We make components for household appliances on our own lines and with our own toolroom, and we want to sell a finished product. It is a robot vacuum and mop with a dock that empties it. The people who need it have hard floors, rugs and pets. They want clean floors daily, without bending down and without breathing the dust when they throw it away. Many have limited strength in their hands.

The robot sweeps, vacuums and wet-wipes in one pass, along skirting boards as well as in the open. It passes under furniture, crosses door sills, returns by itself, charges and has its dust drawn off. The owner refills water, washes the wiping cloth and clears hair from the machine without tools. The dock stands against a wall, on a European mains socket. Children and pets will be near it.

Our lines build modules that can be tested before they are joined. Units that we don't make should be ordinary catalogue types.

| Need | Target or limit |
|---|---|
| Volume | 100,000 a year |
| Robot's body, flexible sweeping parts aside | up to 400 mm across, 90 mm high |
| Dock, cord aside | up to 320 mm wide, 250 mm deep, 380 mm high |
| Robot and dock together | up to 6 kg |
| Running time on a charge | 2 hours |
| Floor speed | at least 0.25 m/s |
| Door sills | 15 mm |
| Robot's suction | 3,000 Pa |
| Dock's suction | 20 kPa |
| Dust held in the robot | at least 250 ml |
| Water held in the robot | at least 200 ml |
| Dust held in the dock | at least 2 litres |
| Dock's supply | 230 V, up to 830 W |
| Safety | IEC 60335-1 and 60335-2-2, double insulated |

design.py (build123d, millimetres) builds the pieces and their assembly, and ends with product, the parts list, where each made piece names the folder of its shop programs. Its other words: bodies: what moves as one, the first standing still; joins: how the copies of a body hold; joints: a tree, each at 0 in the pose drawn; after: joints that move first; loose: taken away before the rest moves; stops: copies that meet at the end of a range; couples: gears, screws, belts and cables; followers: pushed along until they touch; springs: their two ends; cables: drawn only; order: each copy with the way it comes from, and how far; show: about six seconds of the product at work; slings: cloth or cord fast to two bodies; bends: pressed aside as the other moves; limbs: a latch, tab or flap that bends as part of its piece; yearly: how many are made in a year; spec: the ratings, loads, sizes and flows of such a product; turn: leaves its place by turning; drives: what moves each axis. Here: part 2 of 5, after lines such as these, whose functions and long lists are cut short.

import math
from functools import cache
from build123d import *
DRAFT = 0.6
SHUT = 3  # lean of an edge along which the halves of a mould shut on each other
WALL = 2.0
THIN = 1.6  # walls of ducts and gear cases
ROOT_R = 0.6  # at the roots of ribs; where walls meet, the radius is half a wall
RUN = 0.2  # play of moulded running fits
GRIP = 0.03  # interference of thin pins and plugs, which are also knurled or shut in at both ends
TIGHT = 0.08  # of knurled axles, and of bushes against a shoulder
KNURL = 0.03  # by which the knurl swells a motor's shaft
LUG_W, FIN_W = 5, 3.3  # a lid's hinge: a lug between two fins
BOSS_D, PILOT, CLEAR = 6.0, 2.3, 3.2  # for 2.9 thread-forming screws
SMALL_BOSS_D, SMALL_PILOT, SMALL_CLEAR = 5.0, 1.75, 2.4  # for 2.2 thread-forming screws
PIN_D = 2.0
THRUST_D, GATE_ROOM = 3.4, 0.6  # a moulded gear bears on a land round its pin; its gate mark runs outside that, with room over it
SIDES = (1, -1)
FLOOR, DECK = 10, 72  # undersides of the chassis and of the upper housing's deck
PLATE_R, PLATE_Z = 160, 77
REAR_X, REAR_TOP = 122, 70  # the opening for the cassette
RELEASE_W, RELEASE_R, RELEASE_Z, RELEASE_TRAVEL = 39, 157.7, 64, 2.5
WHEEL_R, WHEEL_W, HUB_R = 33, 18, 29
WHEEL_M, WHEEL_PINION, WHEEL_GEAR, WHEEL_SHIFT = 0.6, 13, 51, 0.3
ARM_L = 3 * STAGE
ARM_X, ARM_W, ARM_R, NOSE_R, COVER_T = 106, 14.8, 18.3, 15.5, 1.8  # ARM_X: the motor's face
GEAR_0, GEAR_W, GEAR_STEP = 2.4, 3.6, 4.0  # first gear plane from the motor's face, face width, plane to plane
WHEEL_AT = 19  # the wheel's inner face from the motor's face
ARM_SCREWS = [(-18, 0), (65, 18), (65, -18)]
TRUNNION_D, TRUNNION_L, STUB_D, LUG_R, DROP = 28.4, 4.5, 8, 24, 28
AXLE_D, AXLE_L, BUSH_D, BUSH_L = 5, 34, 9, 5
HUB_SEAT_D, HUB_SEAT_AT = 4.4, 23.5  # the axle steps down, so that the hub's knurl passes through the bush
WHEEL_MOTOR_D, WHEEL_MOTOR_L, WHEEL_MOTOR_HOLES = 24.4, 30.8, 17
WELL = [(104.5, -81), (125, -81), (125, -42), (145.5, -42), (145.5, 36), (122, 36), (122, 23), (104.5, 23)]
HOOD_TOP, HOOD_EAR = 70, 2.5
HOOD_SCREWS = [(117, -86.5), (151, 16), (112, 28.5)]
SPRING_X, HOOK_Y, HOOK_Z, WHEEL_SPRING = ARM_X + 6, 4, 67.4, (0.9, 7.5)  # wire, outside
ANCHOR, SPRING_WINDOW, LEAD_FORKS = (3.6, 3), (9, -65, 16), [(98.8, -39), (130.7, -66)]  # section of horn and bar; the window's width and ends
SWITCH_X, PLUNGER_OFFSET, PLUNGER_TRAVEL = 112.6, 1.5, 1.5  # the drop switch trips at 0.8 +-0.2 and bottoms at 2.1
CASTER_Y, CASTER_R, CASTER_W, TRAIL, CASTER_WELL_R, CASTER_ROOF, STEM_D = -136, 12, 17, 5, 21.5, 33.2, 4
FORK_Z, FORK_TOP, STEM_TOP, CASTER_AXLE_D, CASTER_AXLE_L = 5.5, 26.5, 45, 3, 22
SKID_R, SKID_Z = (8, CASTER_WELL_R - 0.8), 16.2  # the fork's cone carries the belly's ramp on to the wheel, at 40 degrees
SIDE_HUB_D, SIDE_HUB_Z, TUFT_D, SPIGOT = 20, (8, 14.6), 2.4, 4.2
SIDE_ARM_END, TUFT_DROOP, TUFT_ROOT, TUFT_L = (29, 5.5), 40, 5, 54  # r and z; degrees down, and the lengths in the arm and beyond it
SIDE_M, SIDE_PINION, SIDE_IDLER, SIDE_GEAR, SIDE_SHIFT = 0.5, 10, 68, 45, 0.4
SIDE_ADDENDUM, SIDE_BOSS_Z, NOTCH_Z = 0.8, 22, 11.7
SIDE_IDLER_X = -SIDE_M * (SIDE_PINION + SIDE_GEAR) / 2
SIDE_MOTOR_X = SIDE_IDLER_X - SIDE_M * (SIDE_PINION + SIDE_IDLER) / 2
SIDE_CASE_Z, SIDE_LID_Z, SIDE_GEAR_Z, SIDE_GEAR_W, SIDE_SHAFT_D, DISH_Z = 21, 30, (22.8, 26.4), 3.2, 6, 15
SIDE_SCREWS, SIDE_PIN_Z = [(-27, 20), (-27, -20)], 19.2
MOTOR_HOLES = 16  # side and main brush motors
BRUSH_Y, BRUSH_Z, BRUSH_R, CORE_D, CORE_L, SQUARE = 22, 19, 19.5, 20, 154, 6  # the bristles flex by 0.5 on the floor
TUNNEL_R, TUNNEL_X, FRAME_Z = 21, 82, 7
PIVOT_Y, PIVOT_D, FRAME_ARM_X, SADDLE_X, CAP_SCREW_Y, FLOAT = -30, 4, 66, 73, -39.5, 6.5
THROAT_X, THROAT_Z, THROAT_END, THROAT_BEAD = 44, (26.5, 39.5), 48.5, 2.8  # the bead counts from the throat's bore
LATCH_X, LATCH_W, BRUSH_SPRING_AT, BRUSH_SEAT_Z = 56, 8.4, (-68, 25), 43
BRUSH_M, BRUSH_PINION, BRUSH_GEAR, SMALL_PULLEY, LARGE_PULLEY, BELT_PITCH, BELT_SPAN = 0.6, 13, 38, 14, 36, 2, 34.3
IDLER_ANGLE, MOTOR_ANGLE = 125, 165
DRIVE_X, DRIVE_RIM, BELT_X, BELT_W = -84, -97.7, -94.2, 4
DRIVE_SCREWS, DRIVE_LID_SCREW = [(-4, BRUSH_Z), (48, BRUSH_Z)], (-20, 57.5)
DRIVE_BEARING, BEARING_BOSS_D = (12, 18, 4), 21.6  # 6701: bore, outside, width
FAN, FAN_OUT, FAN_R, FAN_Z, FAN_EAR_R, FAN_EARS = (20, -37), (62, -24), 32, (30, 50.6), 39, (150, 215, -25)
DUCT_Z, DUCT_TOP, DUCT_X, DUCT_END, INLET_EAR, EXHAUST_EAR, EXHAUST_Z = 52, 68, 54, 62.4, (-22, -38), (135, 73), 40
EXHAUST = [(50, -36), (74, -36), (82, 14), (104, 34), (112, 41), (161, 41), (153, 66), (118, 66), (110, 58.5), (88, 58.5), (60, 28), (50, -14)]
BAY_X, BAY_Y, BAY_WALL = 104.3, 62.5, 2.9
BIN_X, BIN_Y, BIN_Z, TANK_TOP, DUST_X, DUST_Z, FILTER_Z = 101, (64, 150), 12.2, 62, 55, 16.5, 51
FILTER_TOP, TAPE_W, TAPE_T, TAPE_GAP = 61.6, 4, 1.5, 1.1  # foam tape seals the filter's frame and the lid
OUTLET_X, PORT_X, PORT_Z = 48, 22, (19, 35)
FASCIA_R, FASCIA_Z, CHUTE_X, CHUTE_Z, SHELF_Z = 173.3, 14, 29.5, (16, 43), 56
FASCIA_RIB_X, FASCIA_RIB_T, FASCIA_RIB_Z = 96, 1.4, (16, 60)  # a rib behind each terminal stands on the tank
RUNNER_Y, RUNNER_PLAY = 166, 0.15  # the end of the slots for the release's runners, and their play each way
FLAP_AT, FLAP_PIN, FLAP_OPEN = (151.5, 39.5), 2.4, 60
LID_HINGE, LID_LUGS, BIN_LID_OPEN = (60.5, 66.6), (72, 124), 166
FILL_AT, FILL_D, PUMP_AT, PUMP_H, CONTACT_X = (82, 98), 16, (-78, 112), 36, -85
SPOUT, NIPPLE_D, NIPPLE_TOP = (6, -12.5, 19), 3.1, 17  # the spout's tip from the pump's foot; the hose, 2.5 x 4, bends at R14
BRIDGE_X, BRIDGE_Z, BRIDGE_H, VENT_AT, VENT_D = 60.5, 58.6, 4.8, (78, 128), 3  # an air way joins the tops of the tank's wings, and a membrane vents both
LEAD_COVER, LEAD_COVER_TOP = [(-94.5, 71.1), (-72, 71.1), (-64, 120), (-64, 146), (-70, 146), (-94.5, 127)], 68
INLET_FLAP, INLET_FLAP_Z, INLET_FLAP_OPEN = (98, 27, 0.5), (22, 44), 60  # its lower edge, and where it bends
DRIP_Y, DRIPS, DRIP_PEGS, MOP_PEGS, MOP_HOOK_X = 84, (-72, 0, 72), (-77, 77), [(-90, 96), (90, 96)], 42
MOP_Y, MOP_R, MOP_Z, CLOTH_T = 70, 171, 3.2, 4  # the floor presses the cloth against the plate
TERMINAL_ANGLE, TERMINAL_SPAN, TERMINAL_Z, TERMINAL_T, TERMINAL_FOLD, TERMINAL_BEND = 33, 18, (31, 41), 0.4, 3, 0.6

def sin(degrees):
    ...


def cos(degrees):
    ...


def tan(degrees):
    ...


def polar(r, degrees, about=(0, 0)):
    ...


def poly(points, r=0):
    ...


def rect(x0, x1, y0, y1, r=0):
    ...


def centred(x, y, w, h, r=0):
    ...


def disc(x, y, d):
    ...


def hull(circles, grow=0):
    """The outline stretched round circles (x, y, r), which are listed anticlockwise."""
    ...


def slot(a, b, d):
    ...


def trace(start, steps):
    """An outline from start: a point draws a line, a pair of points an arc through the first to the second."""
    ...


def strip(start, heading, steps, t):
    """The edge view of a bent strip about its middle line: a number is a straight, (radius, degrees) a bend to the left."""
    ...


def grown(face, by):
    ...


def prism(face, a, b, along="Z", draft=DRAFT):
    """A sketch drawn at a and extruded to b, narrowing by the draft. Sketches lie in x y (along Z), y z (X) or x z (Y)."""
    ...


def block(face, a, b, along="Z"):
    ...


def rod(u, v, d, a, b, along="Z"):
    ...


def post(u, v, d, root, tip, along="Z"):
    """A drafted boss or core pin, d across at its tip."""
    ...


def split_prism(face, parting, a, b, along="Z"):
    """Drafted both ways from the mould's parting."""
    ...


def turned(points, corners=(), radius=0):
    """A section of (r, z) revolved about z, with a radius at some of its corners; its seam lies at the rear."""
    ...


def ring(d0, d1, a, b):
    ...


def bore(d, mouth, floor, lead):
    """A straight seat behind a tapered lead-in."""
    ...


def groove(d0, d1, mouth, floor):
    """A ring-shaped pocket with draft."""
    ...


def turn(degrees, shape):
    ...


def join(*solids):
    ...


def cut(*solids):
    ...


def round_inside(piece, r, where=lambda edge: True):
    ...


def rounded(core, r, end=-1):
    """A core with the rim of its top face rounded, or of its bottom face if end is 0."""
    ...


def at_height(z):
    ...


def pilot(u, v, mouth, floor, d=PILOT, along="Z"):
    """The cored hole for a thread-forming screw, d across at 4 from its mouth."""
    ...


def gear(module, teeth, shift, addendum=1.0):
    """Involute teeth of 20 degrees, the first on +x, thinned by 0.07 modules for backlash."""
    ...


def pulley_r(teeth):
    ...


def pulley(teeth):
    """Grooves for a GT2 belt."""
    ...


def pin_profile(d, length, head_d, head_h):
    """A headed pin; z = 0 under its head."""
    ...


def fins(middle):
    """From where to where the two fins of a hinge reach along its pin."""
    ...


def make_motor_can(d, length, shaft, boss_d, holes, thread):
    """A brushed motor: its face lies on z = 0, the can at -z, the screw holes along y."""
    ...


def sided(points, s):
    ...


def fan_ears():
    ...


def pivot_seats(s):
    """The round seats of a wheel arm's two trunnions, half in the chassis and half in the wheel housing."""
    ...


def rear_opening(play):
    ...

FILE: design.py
def make_wheel_cluster():
    with BuildPart() as cluster:
        extrude(gear(WHEEL_M, WHEEL_GEAR, -WHEEL_SHIFT), amount=GEAR_W)
        extrude(gear(WHEEL_M, WHEEL_PINION, WHEEL_SHIFT, 0.9), amount=GEAR_STEP + GEAR_W)
        cut(ring(6, 25, 0, 1.6), rod(0, 0, PIN_D + 0.12, 0, 8))
    return cluster.part


def make_wheel_gear():
    with BuildPart() as output:
        extrude(gear(WHEEL_M, WHEEL_GEAR, -WHEEL_SHIFT), amount=GEAR_W + 0.6)
        cut(ring(10, 25, 0, WALL), bore(AXLE_D - TIGHT, GEAR_W + 0.6, 0, 0.5))
    return output.part


AXLE_KNURLS = [(GEAR_0 + 2 * GEAR_STEP, ARM_W - 0.2), (HUB_SEAT_AT + 1.5, AXLE_L - 0.6)]
AXLE_PROFILE = [(0, 0), (AXLE_D / 2 - 0.4, 0), (AXLE_D / 2, 0.4), (AXLE_D / 2, HUB_SEAT_AT - 0.6), (HUB_SEAT_D / 2, HUB_SEAT_AT), (HUB_SEAT_D / 2, AXLE_L - 0.4), (HUB_SEAT_D / 2 - 0.4, AXLE_L), (0, AXLE_L)]


def make_wheel_axle():
    with BuildPart() as axle:  # knurled under the gear and the hub
        join(turned(AXLE_PROFILE))
    return axle.part


def make_wheel_hub():
    web, nave = WHEEL_W - WALL, ARM_W + BUSH_L + RUN - WHEEL_AT
    with BuildPart() as hub:
        join(turned([(0, WHEEL_W), (HUB_R - 0.1, WHEEL_W), (HUB_R + 0.1, 0), (HUB_R - 1.7, 0), (HUB_R - 1.95, web), (4.7, web), (4.5, nave), (0, nave)]))
        join(turned([(7, 0), (8.1, 0), (8.3, web), (6.8, web)]))  # overlaps the cover's boss against hair
        join([turn(60 * k, prism(rect(7.6, HUB_R - 1, -0.75, 0.75), web, 3)) for k in range(6)])
        round_inside(hub, THIN / 2)
        cut(post(0, 0, 6.2, nave, nave + 4.5), bore(HUB_SEAT_D - 2 * GRIP, nave + 4.5, AXLE_L - WHEEL_AT + 0.3, 1.5), [turn(60 * k + 30, rod(18, 0, 9, web - 1, WHEEL_W)) for k in range(6)])
    return hub.part


def make_tyre():
    edge = WHEEL_R - 0.1
    with BuildPart() as tyre:  # moulded on to the hub
        join(turned([(HUB_R + 0.1, 0), (edge - 1, 0), (edge, 1), (WHEEL_R, WHEEL_W / 2), (edge, WHEEL_W - 1), (edge - 1, WHEEL_W), (HUB_R - 0.1, WHEEL_W)]))
        tread = rect(WHEEL_R - 1.6, WHEEL_R + 1, -1.6, 1.6)
        cut([turn(18 * k + 4.5, prism(tread, 0, 7.5)) for k in range(20)], [turn(18 * k + 13.5, prism(tread, WHEEL_W, WHEEL_W - 7.5)) for k in range(20)])
    return tyre.part


# The ear on the arm's nose rises as the wheel drops. In the last degrees it presses the switch, so a threshold doesn't trip it.
NOSE_Y, NOSE_Z = polar(ARM_SCREWS[0][0], -DROP, (-ARM_L, WHEEL_R + SMALL_BOSS_D / 2))
PLUNGER_Z = NOSE_Z - PLUNGER_TRAVEL
SWITCH_SIZE, SWITCH_Z, PLUNGER_L = (13.3, 5.3), (2.3, 8.8), 4.5  # its case, from the plunger's tip
BARB_W, BARB_SLIT_X, BARB_SLIT_W = 4, 3, 1.2  # two slits make a tongue of the wall that carries each barb


def make_wheel_housing(s):
    outline, roof = poly(sided(WELL, s), 2), HOOD_TOP - WALL
    hook_x, switch_x, (under, seat) = s * SPRING_X, s * SWITCH_X, (PLUNGER_Z + z for z in SWITCH_Z)
    with BuildPart() as hood:
        join(prism(grown(outline, WALL), WHEEL_R, HOOD_TOP), [rod(*p, 9, WHEEL_R, WHEEL_R + HOOD_EAR) for p in sided(HOOD_SCREWS, s)])
        cut(rounded(prism(outline, WHEEL_R, roof), WALL / 2), pivot_seats(s), [rod(*p, CLEAR, WHEEL_R, WHEEL_R + HOOD_EAR) for p in sided(HOOD_SCREWS, s)])
        # the arm's upper stop, and two forks for the sensors' leads
        join(prism(centred(s * 119.3, -6, 2.2, 12), roof, WHEEL_R + ARM_R))
        join([prism(centred(s * x, y, 9, 2.2), WHEEL_R, HOOD_TOP - 0.5) for x, y in LEAD_FORKS])
        round_inside(hood, ROOT_R, lambda edge: edge.length > 30)
        cut([prism(centred(s * x, y, 3.8, 5), HOOD_TOP - 7, HOOD_TOP, draft=-1) for x, y in LEAD_FORKS])
        # the spring is hooked on from above, through a window in the roof and over a bar across it
        wide, front, rear = SPRING_WINDOW
        cut(block(rect(hook_x - wide / 2, hook_x + wide / 2, front, rear, 2), roof - 1, HOOD_TOP))
        join(block(centred(HOOK_Y + ANCHOR[0] / 2, HOOK_Z, *ANCHOR, 1), hook_x - wide / 2 - 1.5, hook_x + wide / 2 + 1.5, "X"))
        # the drop switch's shaft with two barbs; its outer wall is the arm's lower stop
        join(prism(rect(s * 104, s * 121.8, NOSE_Y - 4.5, NOSE_Y + 4.5), roof, NOSE_Z))
        cut(prism(centred(switch_x, NOSE_Y, SWITCH_SIZE[0] + 0.1, SWITCH_SIZE[1] + 0.1), seat, NOSE_Z - 1, draft=-DRAFT))
        cut([prism(centred(switch_x, NOSE_Y, *size), seat, HOOD_TOP, draft=-1) for size in ((11.4, 3.6), (BARB_W + 0.8, SWITCH_SIZE[1] + 0.1))])
        cut([prism(centred(switch_x + k * BARB_SLIT_X, NOSE_Y, BARB_SLIT_W, 10), NOSE_Z, seat) for k in SIDES])
        barb = lambda k: poly([(NOSE_Y + k * y, under - z) for y, z in ((4.1, 0.05), (2.25, 0.05), (2.25, 0.25), (2.75, 0.75), (4.1, 0.75))])
        join([block(barb(k), switch_x - BARB_W / 2, switch_x + BARB_W / 2, "X") for k in SIDES])
    return hood.part


def make_left_wheel_housing():
    return make_wheel_housing(1)


def make_right_wheel_housing():
    return make_wheel_housing(-1)


def make_wheel_motor():
    tail = -WHEEL_MOTOR_L
    with BuildPart() as motor:
        add(make_motor_can(WHEEL_MOTOR_D, WHEEL_MOTOR_L, PIN_D, 6.4, WHEEL_MOTOR_HOLES, 3))
        join(ring(4, WHEEL_MOTOR_D - 1, tail - 1.6, tail), block(centred(-9, 0, 4.5, 13), tail - 6, tail - 1))  # Hall board and its socket
    return motor.part


def make_drop_switch():
    with BuildPart() as switch:  # z = 0 at the tip of its free plunger
        join(block(centred(0, 0, *SWITCH_SIZE), *SWITCH_Z), [block(centred(x, 0, 0.5, 1.2), SWITCH_Z[1], SWITCH_Z[1] + 3.5) for x in (-5.08, 0, 5.08)])
        cut(rod(-PLUNGER_OFFSET, 0, 1.7, 0, PLUNGER_L + PLUNGER_TRAVEL), [rod(x, SWITCH_Z[1] - 1.5, 2, -4, 4, "Y") for x in (-3.25, 3.25)])
    return switch.part


def make_drop_plunger():
    with BuildPart() as plunger:
        join(rod(-PLUNGER_OFFSET, 0, 1.6, 0, PLUNGER_L))
    return plunger.part


# ---------------------------------------------------------------- caster, about its swivel axis
def caster_axle_holes():
    """Through the fork's cheeks, and wide enough for the axle's head through its cone."""
    return [rod(TRAIL, CASTER_R, CASTER_AXLE_D - TIGHT, s * 8, s * 12, "X") + post(TRAIL, CASTER_R, 5.2, s * 40, s * CASTER_AXLE_L / 2, "X") for s in SIDES]


CASTER_AXLE_PROFILE = pin_profile(CASTER_AXLE_D, CASTER_AXLE_L, 4.8, 1)


def make_caster_axle():
    with BuildPart() as axle:  # knurled under its head
        join(turned(CASTER_AXLE_PROFILE))
    return axle.part


def skid(inset=0):
    """The cone under the fork, as a solid."""
    (tip, rim), rise = SKID_R, 1.3 * inset
    slope = (SKID_Z - FORK_Z) / (rim - tip)
    return turned([(0, FORK_Z + rise), (tip, FORK_Z + rise), (rim - inset, SKID_Z + rise - slope * inset), (rim - inset + 0.3 * (1 if inset else -1), 40), (0, 40)])


def make_caster_fork():
    room = centred(0, TRAIL, CASTER_W + 0.6, 2 * CASTER_R + 1.4, 4.5)
    with BuildPart() as fork:
        join((skid() - skid(1.8)) & block(centred(0, 0, 50, 50), 0, SKID_Z + 2.5))
        join(prism(grown(room, 2.3), FORK_Z, FORK_TOP + WALL) & skid(), post(0, 0, 8, FORK_TOP, CASTER_ROOF - 0.05))
        cut(prism(centred(0, TRAIL, CASTER_W + 0.6 + 2 * GATE_ROOM, 8.6, 1), FORK_Z, FORK_TOP))  # clears the gate mark on the wheel's hub
        cut(prism(room, FORK_Z, FORK_TOP), bore(STEM_D - TIGHT, FORK_TOP, CASTER_ROOF, 0.6), caster_axle_holes())
    return fork.part


def make_caster_wheel():
    half, edge = CASTER_W / 2, CASTER_R - 2.6
    mouth = 1.6 + half * tan(DRAFT)  # two tapered pins meet in the middle of the bore
    with BuildPart() as wheel:
        section = trace((1.6, 0), [(mouth, -half), (edge, -half), ((CASTER_R, 0), (edge, half)), (mouth, half)])
        revolve(Plane.XZ * section, Axis.Z)
        cut([turned([(3.6, s * (half + 1)), (7.4, s * (half + 1)), (7.2, s * 5), (8.6 - 1.5, s), (3.8, s)]) for s in SIDES])
    return wheel.part


STEM_GROOVE, STEM_END = STEM_TOP - FORK_TOP + 0.15, STEM_TOP - FORK_TOP + 2.65
STEM_PROFILE = [(0, -1.3), (3.2, -1.3), (3.5, -1), (3.5, 0), (STEM_D / 2, 0), (STEM_D / 2, STEM_END - 0.4), (STEM_D / 2 - 0.4, STEM_END), (0, STEM_END)]


def make_caster_stem():
    with BuildPart() as stem:
        join(turned(STEM_PROFILE))
        cut(ring(3.2, 5, STEM_GROOVE, STEM_GROOVE + 0.65))
    return stem.part


# ================================================================ robot: side brushes, about the brush's axis
SIDE_CIRCLES = [(0, 0, 13.7), (SIDE_IDLER_X, 0, 19.4), (SIDE_MOTOR_X, 0, 12.8), (SIDE_IDLER_X, 0, 19.4)]


def make_side_case():
    floor = SIDE_CASE_Z + THIN
    with BuildPart() as case:
        join(prism(hull(SIDE_CIRCLES), SIDE_LID_Z, SIDE_CASE_Z), [prism(slot(p, (p[0] + 1.5, p[1] * 0.8), 6.4), SIDE_LID_Z, SIDE_BOSS_Z) for p in SIDE_SCREWS])
        join(post(0, 0, 10, SIDE_CASE_Z, SIDE_HUB_Z[1] + RUN), post(SIDE_IDLER_X, 0, 5, SIDE_CASE_Z, SIDE_CASE_Z - 3))
        cut(rounded(prism(hull(SIDE_CIRCLES, -1.5), SIDE_LID_Z, floor), THIN / 2, 0), post(0, 0, SIDE_SHAFT_D, floor, FLOOR), rod(SIDE_IDLER_X, 0, PIN_D - GRIP, SIDE_PIN_Z, floor))
        cut([post(*p, CLEAR, SIDE_LID_Z, SIDE_CASE_Z) for p in SIDE_SCREWS])
    return case.part


def make_side_lid():
    top = SIDE_LID_Z + WALL
    with BuildPart() as lid:
        join(block(hull(SIDE_CIRCLES), SIDE_LID_Z, top), [block(slot(p, (p[0] + 1.5, p[1] * 0.8), 6.4), SIDE_LID_Z, top) for p in SIDE_SCREWS])
        cut(rod(SIDE_IDLER_X, 0, 7, SIDE_LID_Z, SIDE_LID_Z - 0.25 + GATE_ROOM))
        join(rod(SIDE_IDLER_X, 0, THRUST_D, SIDE_LID_Z - 0.25, top), post(SIDE_IDLER_X, 0, 4.6, top, top + 0.8))
        cut(rod(SIDE_IDLER_X, 0, PIN_D + 0.04, 0, top - 0.4), rod(SIDE_MOTOR_X, 0, 6.1, 0, top), [rod(SIDE_MOTOR_X, s * MOTOR_HOLES / 2, 2.8, 0, top) for s in SIDES])
        cut([rod(*p, CLEAR, 0, top) for p in SIDE_SCREWS])
    return lid.part


def make_side_pinion():
    with BuildPart() as pinion:
        extrude(gear(SIDE_M, SIDE_PINION, SIDE_SHIFT, SIDE_ADDENDUM), amount=SIDE_GEAR_W)
        Hole(PIN_D / 2)  # reamed; the shaft's knurl gives the press
    return pinion.part


def make_side_cluster():
    rise = SIDE_GEAR_Z[1] - SIDE_GEAR_Z[0]
    with BuildPart() as cluster:
        extrude(gear(SIDE_M, SIDE_PINION, SIDE_SHIFT, 0.8), amount=rise)
        join(block(gear(SIDE_M, SIDE_IDLER, -SIDE_SHIFT), rise, rise + SIDE_GEAR_W))
        cut(ring(6, 29, rise + 1.6, 10), rod(0, 0, PIN_D + 0.12, 0, 10))
    return cluster.part


def spigot_notches():
    """Two ribs in the brush's socket snap into these, and let go to a pull."""
    section = ((SPIGOT / 2 - 0.45, -0.2), (SPIGOT / 2 - 0.45, 0.2), (SPIGOT / 2, 0.65), (30, 0.65), (30, -0.65), (SPIGOT / 2, -0.65))
    return [block(poly([(s * y, NOTCH_Z + z) for y, z in section]), -3, 3, "X") for s in SIDES]


def make_side_gear():
    z = SIDE_GEAR_Z[0]
    with BuildPart() as output:
        join(block(gear(SIDE_M, SIDE_GEAR, -SIDE_SHIFT), z, z + SIDE_GEAR_W), prism(disc(0, 0, SIDE_SHAFT_D + 0.1), z, SIDE_HUB_Z[1]))
        join(prism(centred(0, 0, SPIGOT, SPIGOT, 0.5), SIDE_HUB_Z[1], SIDE_HUB_Z[0] + 1.8))
        cut(ring(7, 17.5, z + 1.6, 30), post(0, 0, 2, z + SIDE_GEAR_W, SIDE_HUB_Z[1] + 1.5), spigot_notches())
    return output.part


def along_tuft(run, above=0):
    """A place (r, z) by the free tuft's axis, from the arm's end."""
    return polar(above, 90 - TUFT_DROOP, polar(run, -TUFT_DROOP, SIDE_ARM_END))


def make_tuft(free=False):
    """Free, it runs straight on and ends 29 below the floor. The floor bends it level, and so it presses."""
    bend = (SIDE_ARM_END[1] - TUFT_D / 2) / (1 - cos(TUFT_DROOP))
    centre, flat_l = along_tuft(0, bend), TUFT_L - bend * math.radians(TUFT_DROOP)
    with BuildPart() as tuft:
        with BuildLine(Plane.XZ) as axis:
            Line(along_tuft(-TUFT_ROOT), along_tuft(TUFT_L if free else 0))
            if not free:
                CenterArc(centre, bend, -90 - TUFT_DROOP, TUFT_DROOP)
                Line((centre[0], TUFT_D / 2), (centre[0] + flat_l, TUFT_D / 2))
        r, z = along_tuft(-TUFT_ROOT)
        with BuildSketch(Plane((r, 0, z), z_dir=(cos(TUFT_DROOP), 0, -sin(TUFT_DROOP)))):
            Circle(TUFT_D / 2)
        sweep(path=axis.line)  # the floor's bend differs from the free shape
    return tuft.part


def make_side_brush():
    low, high = SIDE_HUB_Z
    half = TUFT_D / 2 + 1
    plumb = half * tan(TUFT_DROOP)  # the arm ends upright
    arm = trace((7, high - 0.8), [((18, 13.3), along_tuft(-TUFT_ROOT - 1, half)), along_tuft(-plumb, half), along_tuft(plumb, -half), along_tuft(-TUFT_ROOT - 1, -half), ((17, 9.9), (7, high - 4.2))])
    with BuildPart() as brush:  # of a hard grade, Shore 60 D, so that its square socket takes the stall torque
        join(turned([(0, low), (SIDE_HUB_D / 2 - 3, low), (SIDE_HUB_D / 2, low + 2.4), (SIDE_HUB_D / 2 - 0.2, high), (0, high)]))
        join([turn(120 * k, block(arm, -2.2, 2.2, "Y")) for k in range(3)])
        cut(prism(centred(0, 0, SPIGOT, SPIGOT, 0.5), high, low + 1.6) - spigot_notches(), groove(9, 14, high, low + 2.4))
        cut([turn(120 * k, make_tuft(free=True)) for k in range(3)])
    return brush.part


# ================================================================ robot: main brush
ROLLER_AT = (BRUSH_Y, BRUSH_Z)
IDLER_AT = polar(BRUSH_M * (BRUSH_PINION + BRUSH_GEAR) / 2, IDLER_ANGLE, ROLLER_AT)
BRUSH_MOTOR_AT = polar(BELT_SPAN, MOTOR_ANGLE, IDLER_AT)
BRUSH_MOTOR_SCREWS = [polar(s * MOTOR_HOLES / 2, MOTOR_ANGLE - 90, BRUSH_MOTOR_AT) for s in SIDES]
DRIVE_CIRCLES = [(*ROLLER_AT, 14.2), (*DRIVE_SCREWS[1], 4.6), (*IDLER_AT, 15), (*BRUSH_MOTOR_AT, 14), (*DRIVE_SCREWS[0], 4.6)]
LATCHES = [(s * LATCH_X, k) for s in SIDES for k in SIDES]  # x, and front or rear

def arch(r, foot):
    """The tunnel's section, with the feet of its walls at radius foot."""
    y, z = ROLLER_AT
    return trace((y - foot, FRAME_Z), [(y - r, z), ((y, z + r), (y + r, z)), (y + foot, FRAME_Z)])


def throat_core():
    return prism(rect(-THROAT_X, THROAT_X, *THROAT_Z, 2), THROAT_END, BRUSH_Y + 2, "Y") + block(rect(-THROAT_X, THROAT_X, *THROAT_Z, 2), THROAT_END, 110, "Y")


def drive_pilots():
    return [pilot(*p, DRIVE_X, DRIVE_X + 10, along="X") for p in DRIVE_SCREWS]


def end_notches():
    """For the idle cap and for the bearing's boss; both come in from below."""
    sketches = [(centred(s * (TUNNEL_X + WALL), BRUSH_Y, 8, w + 0.5), BRUSH_Z + w / 2) for s, w in ((1, 12.2), (-1, BEARING_BOSS_D + 0.4))]
    return [prism(sketch, BRUSH_Z, top, draft=SHUT) + prism(sketch, BRUSH_Z, 0, draft=-DRAFT) for sketch, top in sketches]


def make_brush_frame():
    r, end = TUNNEL_R + WALL, TUNNEL_X + WALL - 0.15
    with BuildPart() as frame:
        join(block(arch(r, r - 0.2), -end, end, "X") & split_prism(rect(-end, end, -10, 60), BRUSH_Z, 0, 50))
        throat = block(rect(-THROAT_X - 2.3, THROAT_X + 2.3, THROAT_Z[0] - WALL, THROAT_Z[1] + WALL, 3), BRUSH_Y, THROAT_END + 1, "Y")
        throat += block(poly([(BRUSH_Y, BRUSH_Z), (BRUSH_Y + r, BRUSH_Z), (BRUSH_Y + r + 0.2, THROAT_Z[0] + 1.5), (BRUSH_Y, THROAT_Z[0] + 1.5)]), -50, 50, "X")
        join(throat & prism(rect(-THROAT_X - 2.2, THROAT_X + 2.2, 0, THROAT_END + 0.1), BRUSH_Z, 50))
        bead = block(grown(rect(-THROAT_X - 0.6, THROAT_X + 0.6, *THROAT_Z, 1), THROAT_BEAD), THROAT_END - 2, THROAT_END + 1, "Y")  # keeps the bellows on
        join(bead & prism(rect(-THROAT_X - THROAT_BEAD - 0.2, THROAT_X + THROAT_BEAD + 0.2, THROAT_END - 1.5, THROAT_END + 0.1), BRUSH_Z, 50))
        # arms with their pivots and the feet that rest on the chassis
        for s in SIDES:
            arm = rect(s * FRAME_ARM_X, s * (FRAME_ARM_X + 3.2), PIVOT_Y - 3.5, BRUSH_Y - TUNNEL_R)
            join(split_prism(arm, BRUSH_Z, 14.5, 23.5), rod(PIVOT_Y, BRUSH_Z, PIVOT_D, s * (FRAME_ARM_X + 1), s * (SADDLE_X + 2), "X"))
            join(block(centred(s * (FRAME_ARM_X + 1.6), -12, 2.6, 5), FLOOR + WALL, 15))
        # bosses for the drive case, ledges for the guard's latches, the upper stop and the spring's seat
        join([block(slot(p, (p[0] + 0.2 * (BRUSH_Y - p[0]), p[1]), 6.6), DRIVE_X, DRIVE_X + 11, "X") - rod(*ROLLER_AT, 2 * TUNNEL_R + 1, -90, -70, "X") for p in DRIVE_SCREWS])
        join([block(centred(x, BRUSH_Y + k * r, 10, 3), BRUSH_Z - 2.5, BRUSH_Z) for x, k in LATCHES])
        lift = DUCT_Z - BRUSH_Z - (BRUSH_Y + 1 - PIVOT_Y) * sin(FLOAT)
        join(prism(centred(0, BRUSH_Y, 20, 2), BRUSH_Z + lift / cos(FLOAT), BRUSH_Z + TUNNEL_R + 0.5, draft=-DRAFT))
        join(rod(*BRUSH_SPRING_AT, 8, BRUSH_Z + TUNNEL_R - 1.5, BRUSH_SEAT_Z), post(*BRUSH_SPRING_AT, 4.4, BRUSH_SEAT_Z, BRUSH_SEAT_Z + 4))
        tunnel = (block(arch(TUNNEL_R, TUNNEL_R + 0.2), -end, end, "X") & prism(rect(-TUNNEL_X - 0.2, TUNNEL_X + 0.2, -10, 60), 0, 50)).solid()
        cut(tunnel.fillet(WALL / 2, [edge for edge in tunnel.edges() if abs(edge.center().X) > TUNNEL_X - 1 and edge.center().Z > FRAME_Z]))
        cut(end_notches(), throat_core(), drive_pilots())
    return frame.part


def latch_y(k, out):
    """So far outside the ledge of a front or rear latch."""
    return BRUSH_Y + k * (TUNNEL_R + WALL + 1.7 + out)


def latch_windows(out=0.15):
    return [rect(x - LATCH_W / 2, x + LATCH_W / 2, latch_y(k, out), latch_y(k, -2.2)) for x, k in LATCHES]


def make_brush_guard():
    under = FRAME_Z - WALL
    with BuildPart() as guard:
        join(block(rect(-TUNNEL_X - 1.5, TUNNEL_X + 7, BRUSH_Y - 28, BRUSH_Y + 28, 3), under, FRAME_Z))
        chamfer(guard.edges().group_by(Axis.Z)[0], 1)
        join(prism(centred(TUNNEL_X + 1.6, BRUSH_Y, 2.4, 11), FRAME_Z, BRUSH_Z - 6.1))  # holds the idle cap up
        for x, k in LATCHES:  # ramps on both sides of the barb: a pull of 20 N at one end takes the guard off
            y = lambda out: latch_y(k, out)
            hook = poly([(y(0.15), FRAME_Z), (y(1.9), FRAME_Z), (y(1.3), BRUSH_Z + 3), (y(0.4), BRUSH_Z + 3), (y(-0.8), BRUSH_Z + 1), (y(-0.8), BRUSH_Z + 0.7), (y(0), BRUSH_Z - 0.1)])
            join(block(hook, x - 5, x + 5, "X") & prism(centred(x, y(0), LATCH_W, 10), FRAME_Z, 30, draft=SHUT))
        cut([block(window, under, FRAME_Z) for window in latch_windows()])
        cut(block(rect(-CORE_L / 2 - 0.8, CORE_L / 2 + 0.8, BRUSH_Y - 16, BRUSH_Y + 18, 1), under, FRAME_Z))
    return guard.part


SCRAPER = (148, FRAME_Z, 1)  # it reaches the floor


def make_scraper():
    with BuildPart() as scraper:
        with BuildSketch():
            RectangleRounded(*SCRAPER[:2], 0.8)
        extrude(amount=SCRAPER[2])
    return scraper.part


def make_pivot_cap():
    with BuildPart() as cap:  # about its screw, on the saddle's top
        reach = PIVOT_Y - CAP_SCREW_Y
        join(block(rect(-3.3, 3.3, -3.3, reach + 5, 1.5), 0, WALL), block(disc(reach, 0, PIVOT_D + 4) & rect(0, 20, 0, 10), -3.3, 3.3, "X"))
        cut(rod(reach, 0, PIVOT_D + RUN, -4, 4, "X"), rod(0, 0, CLEAR, 0, WALL))
    return cap.part


def tee(grow=0):
    """The foot of a blade or bristle strip, and the slot that takes it."""
    r0, r1, foot, neck = 6.8 - grow, 8.4 + grow, 1.7 + grow, 0.7 + grow
    return [(BRUSH_Z - 0.2, neck), (r1, neck), (r1, foot), (r0, foot), (r0, -foot), (r1, -foot), (r1, -neck), (BRUSH_Z - 0.2, -neck)]


def roller_section():
    return disc(0, 0, CORE_D) - [turn(60 * k, poly(tee(0.05))) for k in range(6)] - centred(0, 0, SQUARE, SQUARE)


def make_roller_core():
    with BuildPart() as core:
        extrude(roller_section(), amount=CORE_L / 2, both=True)
    return core.part


def make_roller_blade():
    with BuildPart() as blade:
        extrude(poly(tee()), amount=CORE_L / 2, both=True)
    return blade.part


def make_bristle_strip():
    with BuildPart() as bristles:
        extrude(poly([(BRUSH_R, 1.6), (CORE_D / 2 + 0.3, 0.7), *tee()[1:-1], (CORE_D / 2 + 0.3, -0.7), (BRUSH_R, -1.6)]), amount=CORE_L / 2, both=True)
        cut([block(rect(CORE_D / 2 + 1, 20, -3, 3), z - 0.6, z + 0.6) for z in range(-70, 71, 7)])
    return bristles.part


def make_roller_end(driven):
    with BuildPart() as end:  # z = 0 on the core's end
        join(rod(0, 0, 23, 0, 2.5), prism(centred(0, 0, SQUARE + 2 * GRIP, SQUARE + 2 * GRIP, 0.6), 0, -8))
        square = centred(0, 0, SQUARE, SQUARE, 0.8)  # its tip tapers, so that the roller tilts out with its idle end first
        join([block(square, 2.5, 5.5), prism(square, 5.5, 10, draft=8)] if driven else [rod(0, 0, 6.5, 2.5, 2.9), post(0, 0, 3.84, 2.5, 9)])
        cut(post(0, 0, 3, -8, 6.5 if driven else 1))
    return end.part


def make_roller_drive_end():
    return make_roller_end(True)


def make_roller_idle_end():
    return make_roller_end(False)


def make_idle_cap():
    with BuildPart() as cap:
        join(block(centred(0, 0, 15, 15, 2), 0, 1.6), prism(centred(0, 0, 12, 12, 1), 1.6, 6.5))
        cut(bore(8 - TIGHT, 0, 4, 1.1), post(0, 0, 5, 4, 7))
    return cap.part


def make_drive_case():
    floor, (_, seat, wide) = DRIVE_X - WALL, DRIVE_BEARING
    with BuildPart() as case:  # filled with grease
        join(prism(hull(DRIVE_CIRCLES), DRIVE_RIM, DRIVE_X, "X"), prism(slot(DRIVE_LID_SCREW, (DRIVE_LID_SCREW[0], 53), 5.6), DRIVE_RIM, DRIVE_X, "X"))
        cut(prism(hull(DRIVE_CIRCLES, -THIN), DRIVE_RIM, floor, "X"))
        round_inside(case, ROOT_R, lambda edge: abs(edge.center().X - floor) < 0.01)
        cut(rod(*IDLER_AT, 7.4, floor, floor - 0.25 + GATE_ROOM, "X"))
        join([post(*p, 6.8, floor, DRIVE_RIM, "X") for p in DRIVE_SCREWS], rod(*IDLER_AT, THRUST_D, DRIVE_X, floor - 0.25, "X"))
        cut([post(*p, CLEAR, DRIVE_RIM, DRIVE_X, "X") for p in DRIVE_SCREWS], pilot(*DRIVE_LID_SCREW, DRIVE_RIM, floor, SMALL_PILOT, "X"))
        join(post(*ROLLER_AT, BEARING_BOSS_D, DRIVE_X, floor + wide + 1.2, "X"))
        cut(facing((0, *ROLLER_AT), (1, 0, 0)) * bore(seat - TIGHT, floor, floor + wide, 1.1), rod(*ROLLER_AT, seat - 2, floor, floor + wide + 2, "X"))
        cut(rod(*IDLER_AT, PIN_D - GRIP, DRIVE_X, floor - 1, "X"), rod(*BRUSH_MOTOR_AT, 10.1, DRIVE_X, floor, "X"))
        cut([rod(*p, 2.8, DRIVE_X, floor, "X") for p in BRUSH_MOTOR_SCREWS])
    return case.part


def make_drive_cover():
    outer = DRIVE_RIM - COVER_T
    with BuildPart() as cover:
        join(block(hull(DRIVE_CIRCLES), DRIVE_RIM, outer, "X"), block(slot(DRIVE_LID_SCREW, (DRIVE_LID_SCREW[0], 53), 5.6), DRIVE_RIM, outer, "X"))
        join(rod(*ROLLER_AT, 7.5, outer, outer - 1.5, "X"), post(*IDLER_AT, 4.6, outer, outer - 1.7, "X"))
        cut([rod(*p, CLEAR, DRIVE_RIM, outer, "X") for p in DRIVE_SCREWS], rod(*DRIVE_LID_SCREW, SMALL_CLEAR, DRIVE_RIM, outer, "X"))
        cut(rod(*ROLLER_AT, 3.8 + RUN, DRIVE_RIM, outer + RUN - GATE_ROOM, "X"), rod(*IDLER_AT, PIN_D + 0.04, DRIVE_RIM, outer - 0.6, "X"))
    return cover.part


# These three stand along z, which lies along the robot's x with the same origin.
def make_brush_gear():
    seat, (journal, _, wide) = DRIVE_X - WALL, DRIVE_BEARING
    r = (journal + TIGHT) / 2
    spindle = [(0, seat), (r, seat), (r, seat + wide - 1.1), (r - 0.3, seat + wide + 1), (0, seat + wide + 1)]
    with BuildPart() as output:
        join(block(gear(BRUSH_M, BRUSH_GEAR, -WHEEL_SHIFT), -90.2, -86.3), rod(0, 0, journal + 1.4, -86.3, seat), turned(spindle), post(0, 0, 3.8, -90, DRIVE_RIM - COVER_T + RUN))
        cut(prism(centred(0, 0, SQUARE + RUN, SQUARE + RUN, 0.6), -80, -87.6), ring(12, 17.5, -91, -88.4))
    return output.part


def make_brush_cluster():
    inner, outer = BELT_X + BELT_W / 2 + 0.3, BELT_X - BELT_W / 2 - 0.3
    with BuildPart() as cluster:
        join(block(gear(BRUSH_M, BRUSH_PINION, WHEEL_SHIFT, 0.9), inner, -86.4), block(pulley(LARGE_PULLEY), outer, inner), rod(0, 0, 25, DRIVE_RIM + 0.15, outer))
        cut(groove(6, 17.5, DRIVE_RIM, inner - WALL), rod(0, 0, PIN_D + 0.12, DRIVE_RIM, -80))
    return cluster.part


def make_motor_pulley():
    inner, outer = BELT_X + BELT_W / 2 + 0.3, BELT_X - BELT_W / 2 - 0.3
    with BuildPart() as small:
        join(block(pulley(SMALL_PULLEY), outer, inner), rod(0, 0, 11, inner, inner + 1), post(0, 0, 6, inner, -88.5))
        cut(rod(0, 0, 2.3 + KNURL - TIGHT, DRIVE_RIM, -80))
    return small.part


def make_belt():
    wheels = [(*IDLER_AT, pulley_r(LARGE_PULLEY)), (*BRUSH_MOTOR_AT, pulley_r(SMALL_PULLEY))]
    with BuildPart() as belt:  # its teeth lie in the pulleys' grooves
        join(block(hull(wheels, 0.8) - hull(wheels, 0.02), BELT_X - BELT_W / 2, BELT_X + BELT_W / 2, "X"))
    return belt.part


# y, inside from the throat's bore, wall: a collar that is squeezed between the tunnel's wall and the throat's bead, a cuff over the bead,
# a fold that stays slack over the frame's whole float, a sleeve in the chassis, and a lip that bends on the cassette
BELLOWS_ROWS = [(45, 1.85, 2), (47.2, 1.85, 2), (47.3, THROAT_BEAD, 1.05), (THROAT_END + 0.1, THROAT_BEAD, 1.05),
                (53.4, 10, 1.5), (58.6, 4.8, 1.05), (BAY_Y + 0.1, 4.8, 1.05), (BIN_Y[0] + 0.6, 6.6, 1.4)]


def bellows_form(outside):
    section = lambda y, grow: Plane.XZ.offset(-y) * rect(-THROAT_X - grow, THROAT_X + grow, THROAT_Z[0] - grow, THROAT_Z[1] + grow, 1 + min(grow, 4))
    return Solid.make_loft([section(y, grow + wall * outside).outer_wire() for y, grow, wall in BELLOWS_ROWS], ruled=True)


def make_bellows():
    with BuildPart() as bellows:
        join(bellows_form(outside=True))
        cut(bellows_form(outside=False))
    return bellows.part


# ================================================================ robot: fan and ducts
FAN_CIRCLES = [(*FAN, FAN_R), (*FAN_OUT, 13)]
INLET_CIRCLES = [(*FAN, 21), (DUCT_X - 3, 44, 3), (DUCT_X - 3, DUCT_END - 3, 3), (3 - DUCT_X, DUCT_END - 3, 3), (3 - DUCT_X, 50, 3)]
FAN_EYE, FAN_MOUTH = 32, 19


def make_fan_housing():
    low, high = FAN_Z
    with BuildPart() as fan:
        join(block(hull(FAN_CIRCLES), low, high), rod(*FAN, 30, 15, low), [block(slot(p, polar(FAN_R - 3, a, FAN), 11), low, low + WALL) for p, a in zip(fan_ears(), FAN_EARS)])
        cut(block(hull(FAN_CIRCLES, -1.5), low + WALL, high - 1.5), rod(*FAN, FAN_EYE, high - 2, high), rod(*FAN_OUT, FAN_MOUTH, high - 2, high))
        cut(rod(*FAN, 3.06, 16, low + WALL), rod(*FAN, 20, 18, 27), [rod(*p, 5.6, low, low + WALL) for p in fan_ears()])
    return fan.part


def make_impeller(d, z0, z1, shaft, core):
    """The rotor of a bought blower: vanes on a disc, the shaft, and the motor's core (d, from, to)."""
    with BuildPart() as rotor:
        join(rod(0, 0, d, z0, z0 + 1), rod(0, 0, shaft, core[1] - 1.5, z0 + 3), rod(0, 0, *core))
        vane = strip((d * 0.2, 0), 55, [(d * 0.5, 42)], 0.8)
        join([turn(40 * k, block(vane, z0 + 1, z1)) for k in range(9)])
    return rotor.part


def make_fan_gasket():
    with BuildPart() as gasket:
        extrude(hull([(*FAN, 21), (*FAN_OUT, 13)]) - disc(*FAN, FAN_EYE) - disc(*FAN_OUT, FAN_MOUTH), amount=2)
    return gasket.part


def inlet_mouth():
    return prism(rect(-OUTLET_X, OUTLET_X, 55, 70), DUCT_TOP, TANK_TOP, draft=SHUT)


def make_inlet_duct():
    with BuildPart() as duct:
        join(prism(hull(INLET_CIRCLES), DUCT_TOP, DUCT_Z), block(slot(INLET_EAR, (0, -33), 8), DUCT_TOP - WALL, DUCT_TOP))
        cut(rounded(prism(hull(INLET_CIRCLES, -THIN), DUCT_TOP, DUCT_Z + THIN), THIN / 2, 0))
        cut(rod(*FAN, FAN_EYE, DUCT_Z, DUCT_Z + WALL), rod(*INLET_EAR, CLEAR, DUCT_Z, DUCT_TOP), inlet_mouth())
    return duct.part


def make_inlet_lid():
    with BuildPart() as lid:
        join(block(hull(INLET_CIRCLES), DUCT_TOP, DUCT_TOP + THIN))
        join(block(hull(INLET_CIRCLES, -THIN - 0.1) - hull(INLET_CIRCLES, -2.9) - rect(-60, 60, 50, 70), DUCT_TOP - 1.2, DUCT_TOP))
    return lid.part


def make_filter_gasket():
    with BuildPart() as gasket:  # about the middle of the cassette's outlet; of soft foam, since it loads the release's catch
        with BuildSketch():
            RectangleRounded(2 * OUTLET_X + 8, DUCT_TOP - TANK_TOP + 6, 2)
            RectangleRounded(2 * OUTLET_X, DUCT_TOP - TANK_TOP - 0.4, 1, mode=Mode.SUBTRACT)
        extrude(amount=3)
    return gasket.part


def exhaust_form(inset=0):
    """The exhaust duct as a solid; its floor steps down toward the grille."""
    outline = poly(EXHAUST, 3)
    side = poly([(0, 80), (0, DUCT_Z + inset), (95 + inset, DUCT_Z + inset), (95.2 + inset, EXHAUST_Z + inset), (180, EXHAUST_Z + inset), (180, 80)], 2)
    return prism(grown(outline, -inset) if inset else outline, DUCT_TOP, EXHAUST_Z) & block(side, -60, 90, "Y")


def exhaust_mouth():
    return prism(rect(146, 170, 43.4, 63.6), DUCT_TOP, EXHAUST_Z + THIN, draft=SHUT)


def make_exhaust_duct():
    with BuildPart() as duct:
        join(exhaust_form())
        cut(exhaust_form(THIN))
        round_inside(duct, THIN / 2)
        join(block(slot(EXHAUST_EAR, (EXHAUST_EAR[0], 62), 8) & rect(120, 150, 65, 80), DUCT_TOP - WALL, DUCT_TOP))
        cut(rod(*FAN_OUT, FAN_MOUTH, DUCT_Z, DUCT_TOP), rod(*EXHAUST_EAR, CLEAR, DUCT_Z, DUCT_TOP), exhaust_mouth())
    return duct.part


def make_exhaust_lid():
    outline = poly(EXHAUST, 3)
    with BuildPart() as lid:
        join(block(outline, DUCT_TOP, DUCT_TOP + THIN))
        join(block(grown(outline, -THIN - 0.1) - grown(outline, -2.9) - rect(145, 170, 30, 70), DUCT_TOP - 1.2, DUCT_TOP))
    return lid.part


# ================================================================ robot: cassette and mop
BIN_OUTLINE = [(-BIN_X, BIN_Y[0]), (BIN_X, BIN_Y[0]), (BIN_X, 126), (66, BIN_Y[1]), (-66, BIN_Y[1]), (-BIN_X, 126)]


def dust_room(inset=0):
    return rect(inset - DUST_X, DUST_X - inset, BIN_Y[0] + 2.3 + inset, BIN_Y[1] - 2.3 - inset, max(3 - inset, 1))


def bin_outside():
    return prism(poly(BIN_OUTLINE, 4), BIN_Z, TANK_TOP) + prism(rect(-DUST_X - 2.3, DUST_X + 2.3, *BIN_Y), BIN_Z, DUCT_TOP)


def bin_front_cores():
    return [block(rect(-THROAT_X - 2, THROAT_X + 2, THROAT_Z[0] - 2, THROAT_Z[1] + 2, 3), 20, BIN_Y[0] + 4, "Y"), rod(*LID_HINGE, PIN_D + 0.15, 20, LID_LUGS[0] + 3, "Y")]


def bridge_outline(inset=0):
    return slot((-BRIDGE_X, BRIDGE_Z), (BRIDGE_X, BRIDGE_Z), BRIDGE_H - 2 * inset)


BRIDGE_Y = BIN_Y[1] - 1.2  # the floor of the air bridge's seat


def bin_rear_cores():
    bridge = block(bridge_outline(-0.1), BRIDGE_Y, 200, "Y") + [rod(s * BRIDGE_X, BRIDGE_Z, BRIDGE_H - 2.4, BIN_Y[1] - 4, BIN_Y[1], "Y") for s in SIDES]
    return [block(rect(-PORT_X, PORT_X, *PORT_Z, 3), BIN_Y[1] - 4, 200, "Y"), rod(*LID_HINGE, PIN_D + 0.15, LID_LUGS[1] - 3, 200, "Y"), bridge]


def lead_cover_wall(play=0):
    """The lead cover's two side walls in plan; its ends are open to the contact pads and to the fascia."""
    outline = poly(LEAD_COVER, 2)
    return (grown(outline, play) if play else outline) - grown(outline, -1.4 - play) - rect(-100, -60, 60, 74) - rect(-80, -60, 138, 150)


def make_cassette():
    water = grown(poly(BIN_OUTLINE, 4), -1.9)
    with BuildPart() as cassette:
        join(bin_outside())
        cut(prism(dust_room(), DUCT_TOP, DUST_Z))
        # the tank: a wing on each side, joined for water under the dust chamber and for air by the bridge
        cut(prism(water, BIN_Z, TANK_TOP - 1.8) - prism(rect(-DUST_X - 1.4, DUST_X + 1.4, 50, 160), DUST_Z - 1.8, TANK_TOP, draft=-DRAFT))
        round_inside(cassette, WALL / 2)
        join([block(rect(s * (BIN_X - 1), s * (BAY_X - 0.3), BIN_Y[0] + 5, 122), BIN_Z, BIN_Z + WALL) for s in SIDES])  # rails
        join([prism(centred(s * (DUST_X - 1.2), y, 3.4, 1.8), DUST_Z, FILTER_Z) for s in SIDES for y in (78, 136)])  # carry the filter frame
        join(prism(centred(PUMP_AT[0] + 5.8, PUMP_AT[1], 1.5, 7), TANK_TOP - 1, BIN_Z + PUMP_H + 0.1))  # holds the pump down
        round_inside(cassette, ROOT_R)
        lug = trace((LID_HINGE[0] - 2.7, TANK_TOP - 1), [(LID_HINGE[0] - 2.6, LID_HINGE[1]), (polar(2.6, 90, LID_HINGE), polar(2.6, 0, LID_HINGE)), (LID_HINGE[0] + 2.7, TANK_TOP - 1)])
        join([block(lug, y - 3, y + 3, "Y") & prism(centred(LID_HINGE[0], y, 9, LUG_W), TANK_TOP - 1, 72) for y in LID_LUGS])
        # two ribs and a ledge locate the fascia's chute for welding
        join([prism(centred(s * (CHUTE_X + 2.6), BIN_Y[1], 1.6, 3), BIN_Z, 32, draft=0.7) for s in SIDES], block(centred(0, BIN_Y[1], 40, 2.6), BIN_Z, FASCIA_Z + 0.2))
        cut(prism(rect(-OUTLET_X, OUTLET_X, 60, 70), DUCT_TOP, TANK_TOP))
        cut(bin_front_cores(), bin_rear_cores(), rod(*FILL_AT, FILL_D, TANK_TOP - 3, TANK_TOP), rod(*PUMP_AT, 4, TANK_TOP - 3, TANK_TOP), rod(*PUMP_AT, 7.2, TANK_TOP - 0.8, TANK_TOP))
        cut(rod(*VENT_AT, VENT_D, TANK_TOP - 3, TANK_TOP), [block(wall, TANK_TOP - 0.5, TANK_TOP) for wall in lead_cover_wall(0.1).faces()])
    return cassette.part


def make_air_bridge():
    with BuildPart() as bridge:  # a channel, welded into its seat in the bin's back
        join(block(bridge_outline(), BRIDGE_Y, BRIDGE_Y + 3, "Y"))
        cut(block(bridge_outline(1.2), BRIDGE_Y, BRIDGE_Y + 1.8, "Y"))
    return bridge.part


def make_tank_vent():
    with BuildPart() as vent:
        Cylinder(VENT_D / 2 + 2.5, 0.3, align=(Align.CENTER, Align.CENTER, Align.MIN))
    return vent.part


def make_lead_cover():
    roof = LEAD_COVER_TOP - 1.4
    with BuildPart() as cover:  # over the leads of pump and terminals, on the tank's roof
        join(block(poly(LEAD_COVER, 2), roof, LEAD_COVER_TOP), [prism(wall, roof, TANK_TOP - 0.5) for wall in lead_cover_wall().faces()])
        round_inside(cover, 0.7, at_height(roof))
    return cover.part


def make_inlet_flap():
    with BuildPart() as flap:  # stuck on along its top; the air lifts it, and it falls shut on the dirt
        with BuildSketch():
            RectangleRounded(*INLET_FLAP[:2], 2, align=(Align.CENTER, Align.MIN))
        extrude(amount=INLET_FLAP[2])
    return flap.part


def make_tank_floor():
    outline = poly(BIN_OUTLINE, 4)
    with BuildPart() as floor:
        join(block(outline, FLOOR, BIN_Z), [block(centred(s * MOP_HOOK_X, BIN_Y[1], 12, 3), FLOOR, BIN_Z) for s in SIDES])
        join(block(grown(outline, -2) - grown(outline, -3.2), BIN_Z, BIN_Z + 1.2), [post(*p, 10, BIN_Z, 16) for p in MOP_PEGS])
        join(post(DRIPS[0], DRIP_Y, NIPPLE_D, BIN_Z, NIPPLE_TOP))  # nipple for the pump's hose
        x, y = PUMP_AT  # four ribs stand round the pump's foot
        join([prism(rib, BIN_Z, BIN_Z + 5) for k in SIDES for rib in (centred(x + k * 9.3, y, 1.5, 9), centred(x + 3.5, y + k * 8.3, 4, 1.5))])
        cut([post(*p, 6.15, FLOOR, 14.2) for p in MOP_PEGS], block(slot((DRIPS[0], DRIP_Y), (DRIPS[-1], DRIP_Y), 4), FLOOR, FLOOR + 1.15), rod(DRIPS[0], DRIP_Y, 1.2, FLOOR, NIPPLE_TOP))
        cut([rod(x, DRIP_Y, 2.1, FLOOR, FLOOR + 1.15) for x in DRIP_PEGS])
    return floor.part


def make_drip_bar():
    under, tip = FLOOR - 1.4, MOP_Z + 1
    with BuildPart() as bar:  # closes the channel under the tank; three like orifices share out the water
        join(block(slot(*[(x, DRIP_Y) for x in DRIP_PEGS], 8), under, FLOOR), [rod(x, DRIP_Y, 2, FLOOR, FLOOR + 1) for x in DRIP_PEGS])
        join([Pos(x, DRIP_Y) * turned([(0, under), (3.5, under), (1.9, tip), (0, tip)]) for x in DRIPS])
        cut([[post(x, DRIP_Y, 1.5, tip, under), rod(x, DRIP_Y, 0.6, under, FLOOR)] for x in DRIPS])
    return bar.part


def make_pump():
    x, tip, z = SPOUT
    with BuildPart() as pump:  # a barbed spout, and the intake at its foot
        join(block(centred(0, 0, 17, 15, 3), 0, z + 3), rod(0, 0, 15, z + 3, PUMP_H), rod(-4, 1.7, 3, -7, -10, "Y"))
        join(rod(x, z, 2.6, -6, tip + 2, "Y"), prism(disc(x, z, NIPPLE_D + 0.2), tip + 2, tip, "Y", 12))
    return pump.part


def make_fill_plug():
    r = FILL_D / 2 + 0.3
    with BuildPart() as plug:  # z = 0 on the tank's top; a bead snaps under it
        join(turned([(0, 2), (r + 3, 2), (r + 3, 0), (r, 0), (r, -1.9), (r + 0.3, -2.4), (r - 0.8, -4.5), (r - 2, -4.5), (r - 2.2, 0), (0, 0)]))
        join(block(slot((0, 0), (0, 15), 8), 0.6, 2))
    return plug.part


def lid_pin_holes():
    return [rod(*LID_HINGE, PIN_D - GRIP, a, b, "Y") for a, b in ((30, LID_LUGS[0] + 7), (LID_LUGS[1] - 7, 190))]


def skirt_outline(outer, inner):
    """A band along the bin's wall that is open at the air outlet."""
    return dust_room(outer) - dust_room(inner) - rect(-OUTLET_X, OUTLET_X, 60, 80)


def make_lid_seal():
    with BuildPart() as tape:  # its grip on the bin's wall also keeps the lid shut
        extrude(skirt_outline(TAPE_GAP - TAPE_T, TAPE_GAP), amount=TAPE_W)
    return tape.part


def make_filter_seal():
    with BuildPart() as tape:
        extrude(dust_room(TAPE_GAP + 0.03 - TAPE_T) - dust_room(TAPE_GAP + 0.03), amount=TAPE_W)
    return tape.part


def make_bin_lid():
    top = DUCT_TOP + THIN
    with BuildPart() as lid:
        join(block(rect(-DUST_X - 3.5, DUST_X + 1.7, BIN_Y[0] + 0.6, BIN_Y[1] - 0.6, 1), DUCT_TOP, top))
        knuckle = trace((DUST_X, top), [(DUST_X, DUCT_TOP), (LID_HINGE[0] - 3, DUCT_TOP), polar(3, 180, LID_HINGE), (polar(3, -45, LID_HINGE), polar(3, 90, LID_HINGE))])
        join([block(knuckle, *fin, "Y") for y in LID_LUGS for fin in fins(y)])
        # a skirt carries the seal; it and three ribs hold the filter down
        low = FILTER_TOP + 0.1
        skirt = prism(dust_room(TAPE_GAP), DUCT_TOP, low) - prism(dust_room(TAPE_GAP + 1.3), DUCT_TOP, low, draft=-DRAFT)
        join(skirt - prism(rect(-OUTLET_X, OUTLET_X, 60, 80), DUCT_TOP, low, draft=-1), [prism(centred(x, 107, 1.4, 66), DUCT_TOP, low) for x in (-40, 0, 30)])
        round_inside(lid, ROOT_R, lambda edge: at_height(DUCT_TOP)(edge) and edge.center().X < DUST_X)
        cut(lid_pin_holes())
    return lid.part


FILTER_INSET = TAPE_GAP + 1.3  # the frame's inside


def make_filter_frame():
    with BuildPart() as frame:
        join(prism(dust_room(TAPE_GAP), FILTER_TOP, FILTER_Z))
        cut(rounded(prism(dust_room(FILTER_INSET), FILTER_TOP, FILTER_Z + 1.2), ROOT_R, 0), [block(centred(x, 107, 31, 71, 2), FILTER_Z, FILTER_Z + 2) for x in (-34, 0, 34)])
        join([prism(centred(x, 107, 3, 78), FILTER_Z, FILTER_Z - 4.8) for x in (-17, 17)])  # deepen the two bars to 6, for the dock's 20 kPa
    return frame.part


def make_filter_sheet(t, play=0.15):
    with BuildPart() as sheet:
        extrude(dust_room(FILTER_INSET + play), amount=t)
    return sheet.part


def make_filter_mesh():
    return make_filter_sheet(0.5, ROOT_R + 0.1)


def make_filter_foam():
    return make_filter_sheet(3)


def make_hepa_filter():
    with BuildPart() as hepa:
        extrude(dust_room(FILTER_INSET + 0.05), amount=6)
        cut([block(poly([(x - 2, 6), (x, 1), (x + 2, 6)]), 72, 142, "Y") for x in range(-47, 48, 5)])
    return hepa.part


def make_fascia():
    top, half = REAR_TOP - 0.4, RELEASE_W / 2
    rear = lambda face, draft=DRAFT: prism(face, FASCIA_R - 1, 145, "Y", draft)
    with BuildPart() as fascia:
        join(ring(2 * FASCIA_R - 2 * WALL, 2 * FASCIA_R, FASCIA_Z, top) & rear_opening(-0.5))
        # the chute round the flap, and the pocket of the release
        chute = rear(rect(-CHUTE_X - WALL, CHUTE_X + WALL, FASCIA_Z, CHUTE_Z[1] + WALL, 3)) - rear(rect(-CHUTE_X, CHUTE_X, *CHUTE_Z, 1), -DRAFT)
        pocket = rear(rect(-half - 2.3, half + 2.3, SHELF_Z - WALL, top + 4, 3)) - rear(rect(-half - 0.2, half + 0.2, SHELF_Z, top + 6, 1), -DRAFT)
        ribs = [prism(rect(s * FASCIA_RIB_X - FASCIA_RIB_T / 2, s * FASCIA_RIB_X + FASCIA_RIB_T / 2, *FASCIA_RIB_Z), 145, 125, "Y") for s in SIDES]
        join([(part & rod(0, 0, 2 * FASCIA_R - 2, 0, top)) - bin_outside() for part in (chute, pocket, *ribs)])
        round_inside(fascia, ROOT_R, lambda edge: edge.center().Y > FASCIA_R - 6 or abs(edge.center().X) > FASCIA_RIB_X - WALL)
        cut(block(rect(-30, 30, 140, BIN_Y[1] - 0.2), DUCT_TOP - 1, top))  # clears the bin's lid
        cut(block(rect(-25, 25, PORT_Z[0] - 1, PORT_Z[1] + 3, 4), 165, 180, "Y"), block(rect(-half - 0.15, half + 0.15, RELEASE_Z - RELEASE_TRAVEL - 0.2, 80), 166, 180, "Y"))
        cut(block(rect(140, RUNNER_Y, SHELF_Z, RELEASE_Z + WALL), -30, 30, "X"), block(slot(FLAP_AT, (140, FLAP_AT[1]), FLAP_PIN + RUN), -35, 35, "X"))
        tabs = [s * (FASCIA_R - 1.2) * sin(TERMINAL_ANGLE + k * (TERMINAL_SPAN / 2 + 0.25)) for s in SIDES for k in SIDES]
        cut([block(rect(x - 1.8, x + 1.8, TERMINAL_Z[0] - 0.2, TERMINAL_Z[1] + 0.2), 110, 180, "Y") for x in tabs])
    return fascia.part


TERMINAL_WEB = WALL - 2 * TERMINAL_BEND + 0.02  # the straight of a tab within the fascia's wall
TERMINAL_TAB = TERMINAL_WEB + math.pi / 2 * (TERMINAL_BEND + TERMINAL_T / 2) + TERMINAL_FOLD


def make_terminal(folded=True):
    """Its two tabs go through the fascia straight, and are folded behind it."""
    r, bend = FASCIA_R + TERMINAL_T / 2, TERMINAL_BEND + TERMINAL_T / 2
    tab = [TERMINAL_WEB, (bend, -90), (r - WALL, math.degrees(TERMINAL_FOLD / (r - WALL)))] if folded else [TERMINAL_TAB]
    with BuildPart() as terminal:
        half = block(strip((0, r), 0, [(r, -TERMINAL_SPAN / 2), (bend, -90), *tab], TERMINAL_T), *TERMINAL_Z)
        join(half, half.mirror(Plane.YZ))
    return terminal.part


FLAP_X, FLAP_Y = 24.5, 150.8


def make_flap():
    y, z = FLAP_AT
    with BuildPart() as flap:
        join(block(rect(-FLAP_X, FLAP_X, PORT_Z[0] - 2.2, z, 1), FLAP_Y, FLAP_Y + 1.5, "Y"), rod(y, z, FLAP_PIN, -CHUTE_X - 2, CHUTE_X + 2, "X"))
        join(block(rect(FLAP_X - 1, CHUTE_X - 0.5, z - 10, z - 4), FLAP_Y, FLAP_Y + 2, "Y"), block(rect(-CHUTE_X + 0.1, 1 - FLAP_X, z - 4, z), FLAP_Y, FLAP_Y + 1.5, "Y"))
    return flap.part


def make_flap_gasket():
    with BuildPart() as gasket:  # about the middle of the port
        with BuildSketch():
            RectangleRounded(2 * FLAP_X, PORT_Z[1] - PORT_Z[0] + 4.4, 2)
            RectangleRounded(2 * PORT_X - 2, PORT_Z[1] - PORT_Z[0] - 2, 2, mode=Mode.SUBTRACT)
        extrude(amount=1)
    return gasket.part


RELEASE_TOP = PLATE_Z + 0.4

def release_outline(inset=0):
    face = (rect(inset - RELEASE_W / 2, RELEASE_W / 2 - inset, 140, 180) & (disc(0, 0, 2 * (FASCIA_R - inset)) - disc(0, 0, 2 * (RELEASE_R + inset)))).faces()[0]
    return face.fillet_2d(1.2, face.vertices())


def release_hollow():
    return prism(release_outline(THIN), RELEASE_Z, RELEASE_TOP - 1.9, draft=0.8) - turned([(FASCIA_R - 1.5, 73), (FASCIA_R, 73), (FASCIA_R, RELEASE_TOP), (167.4, RELEASE_TOP)])
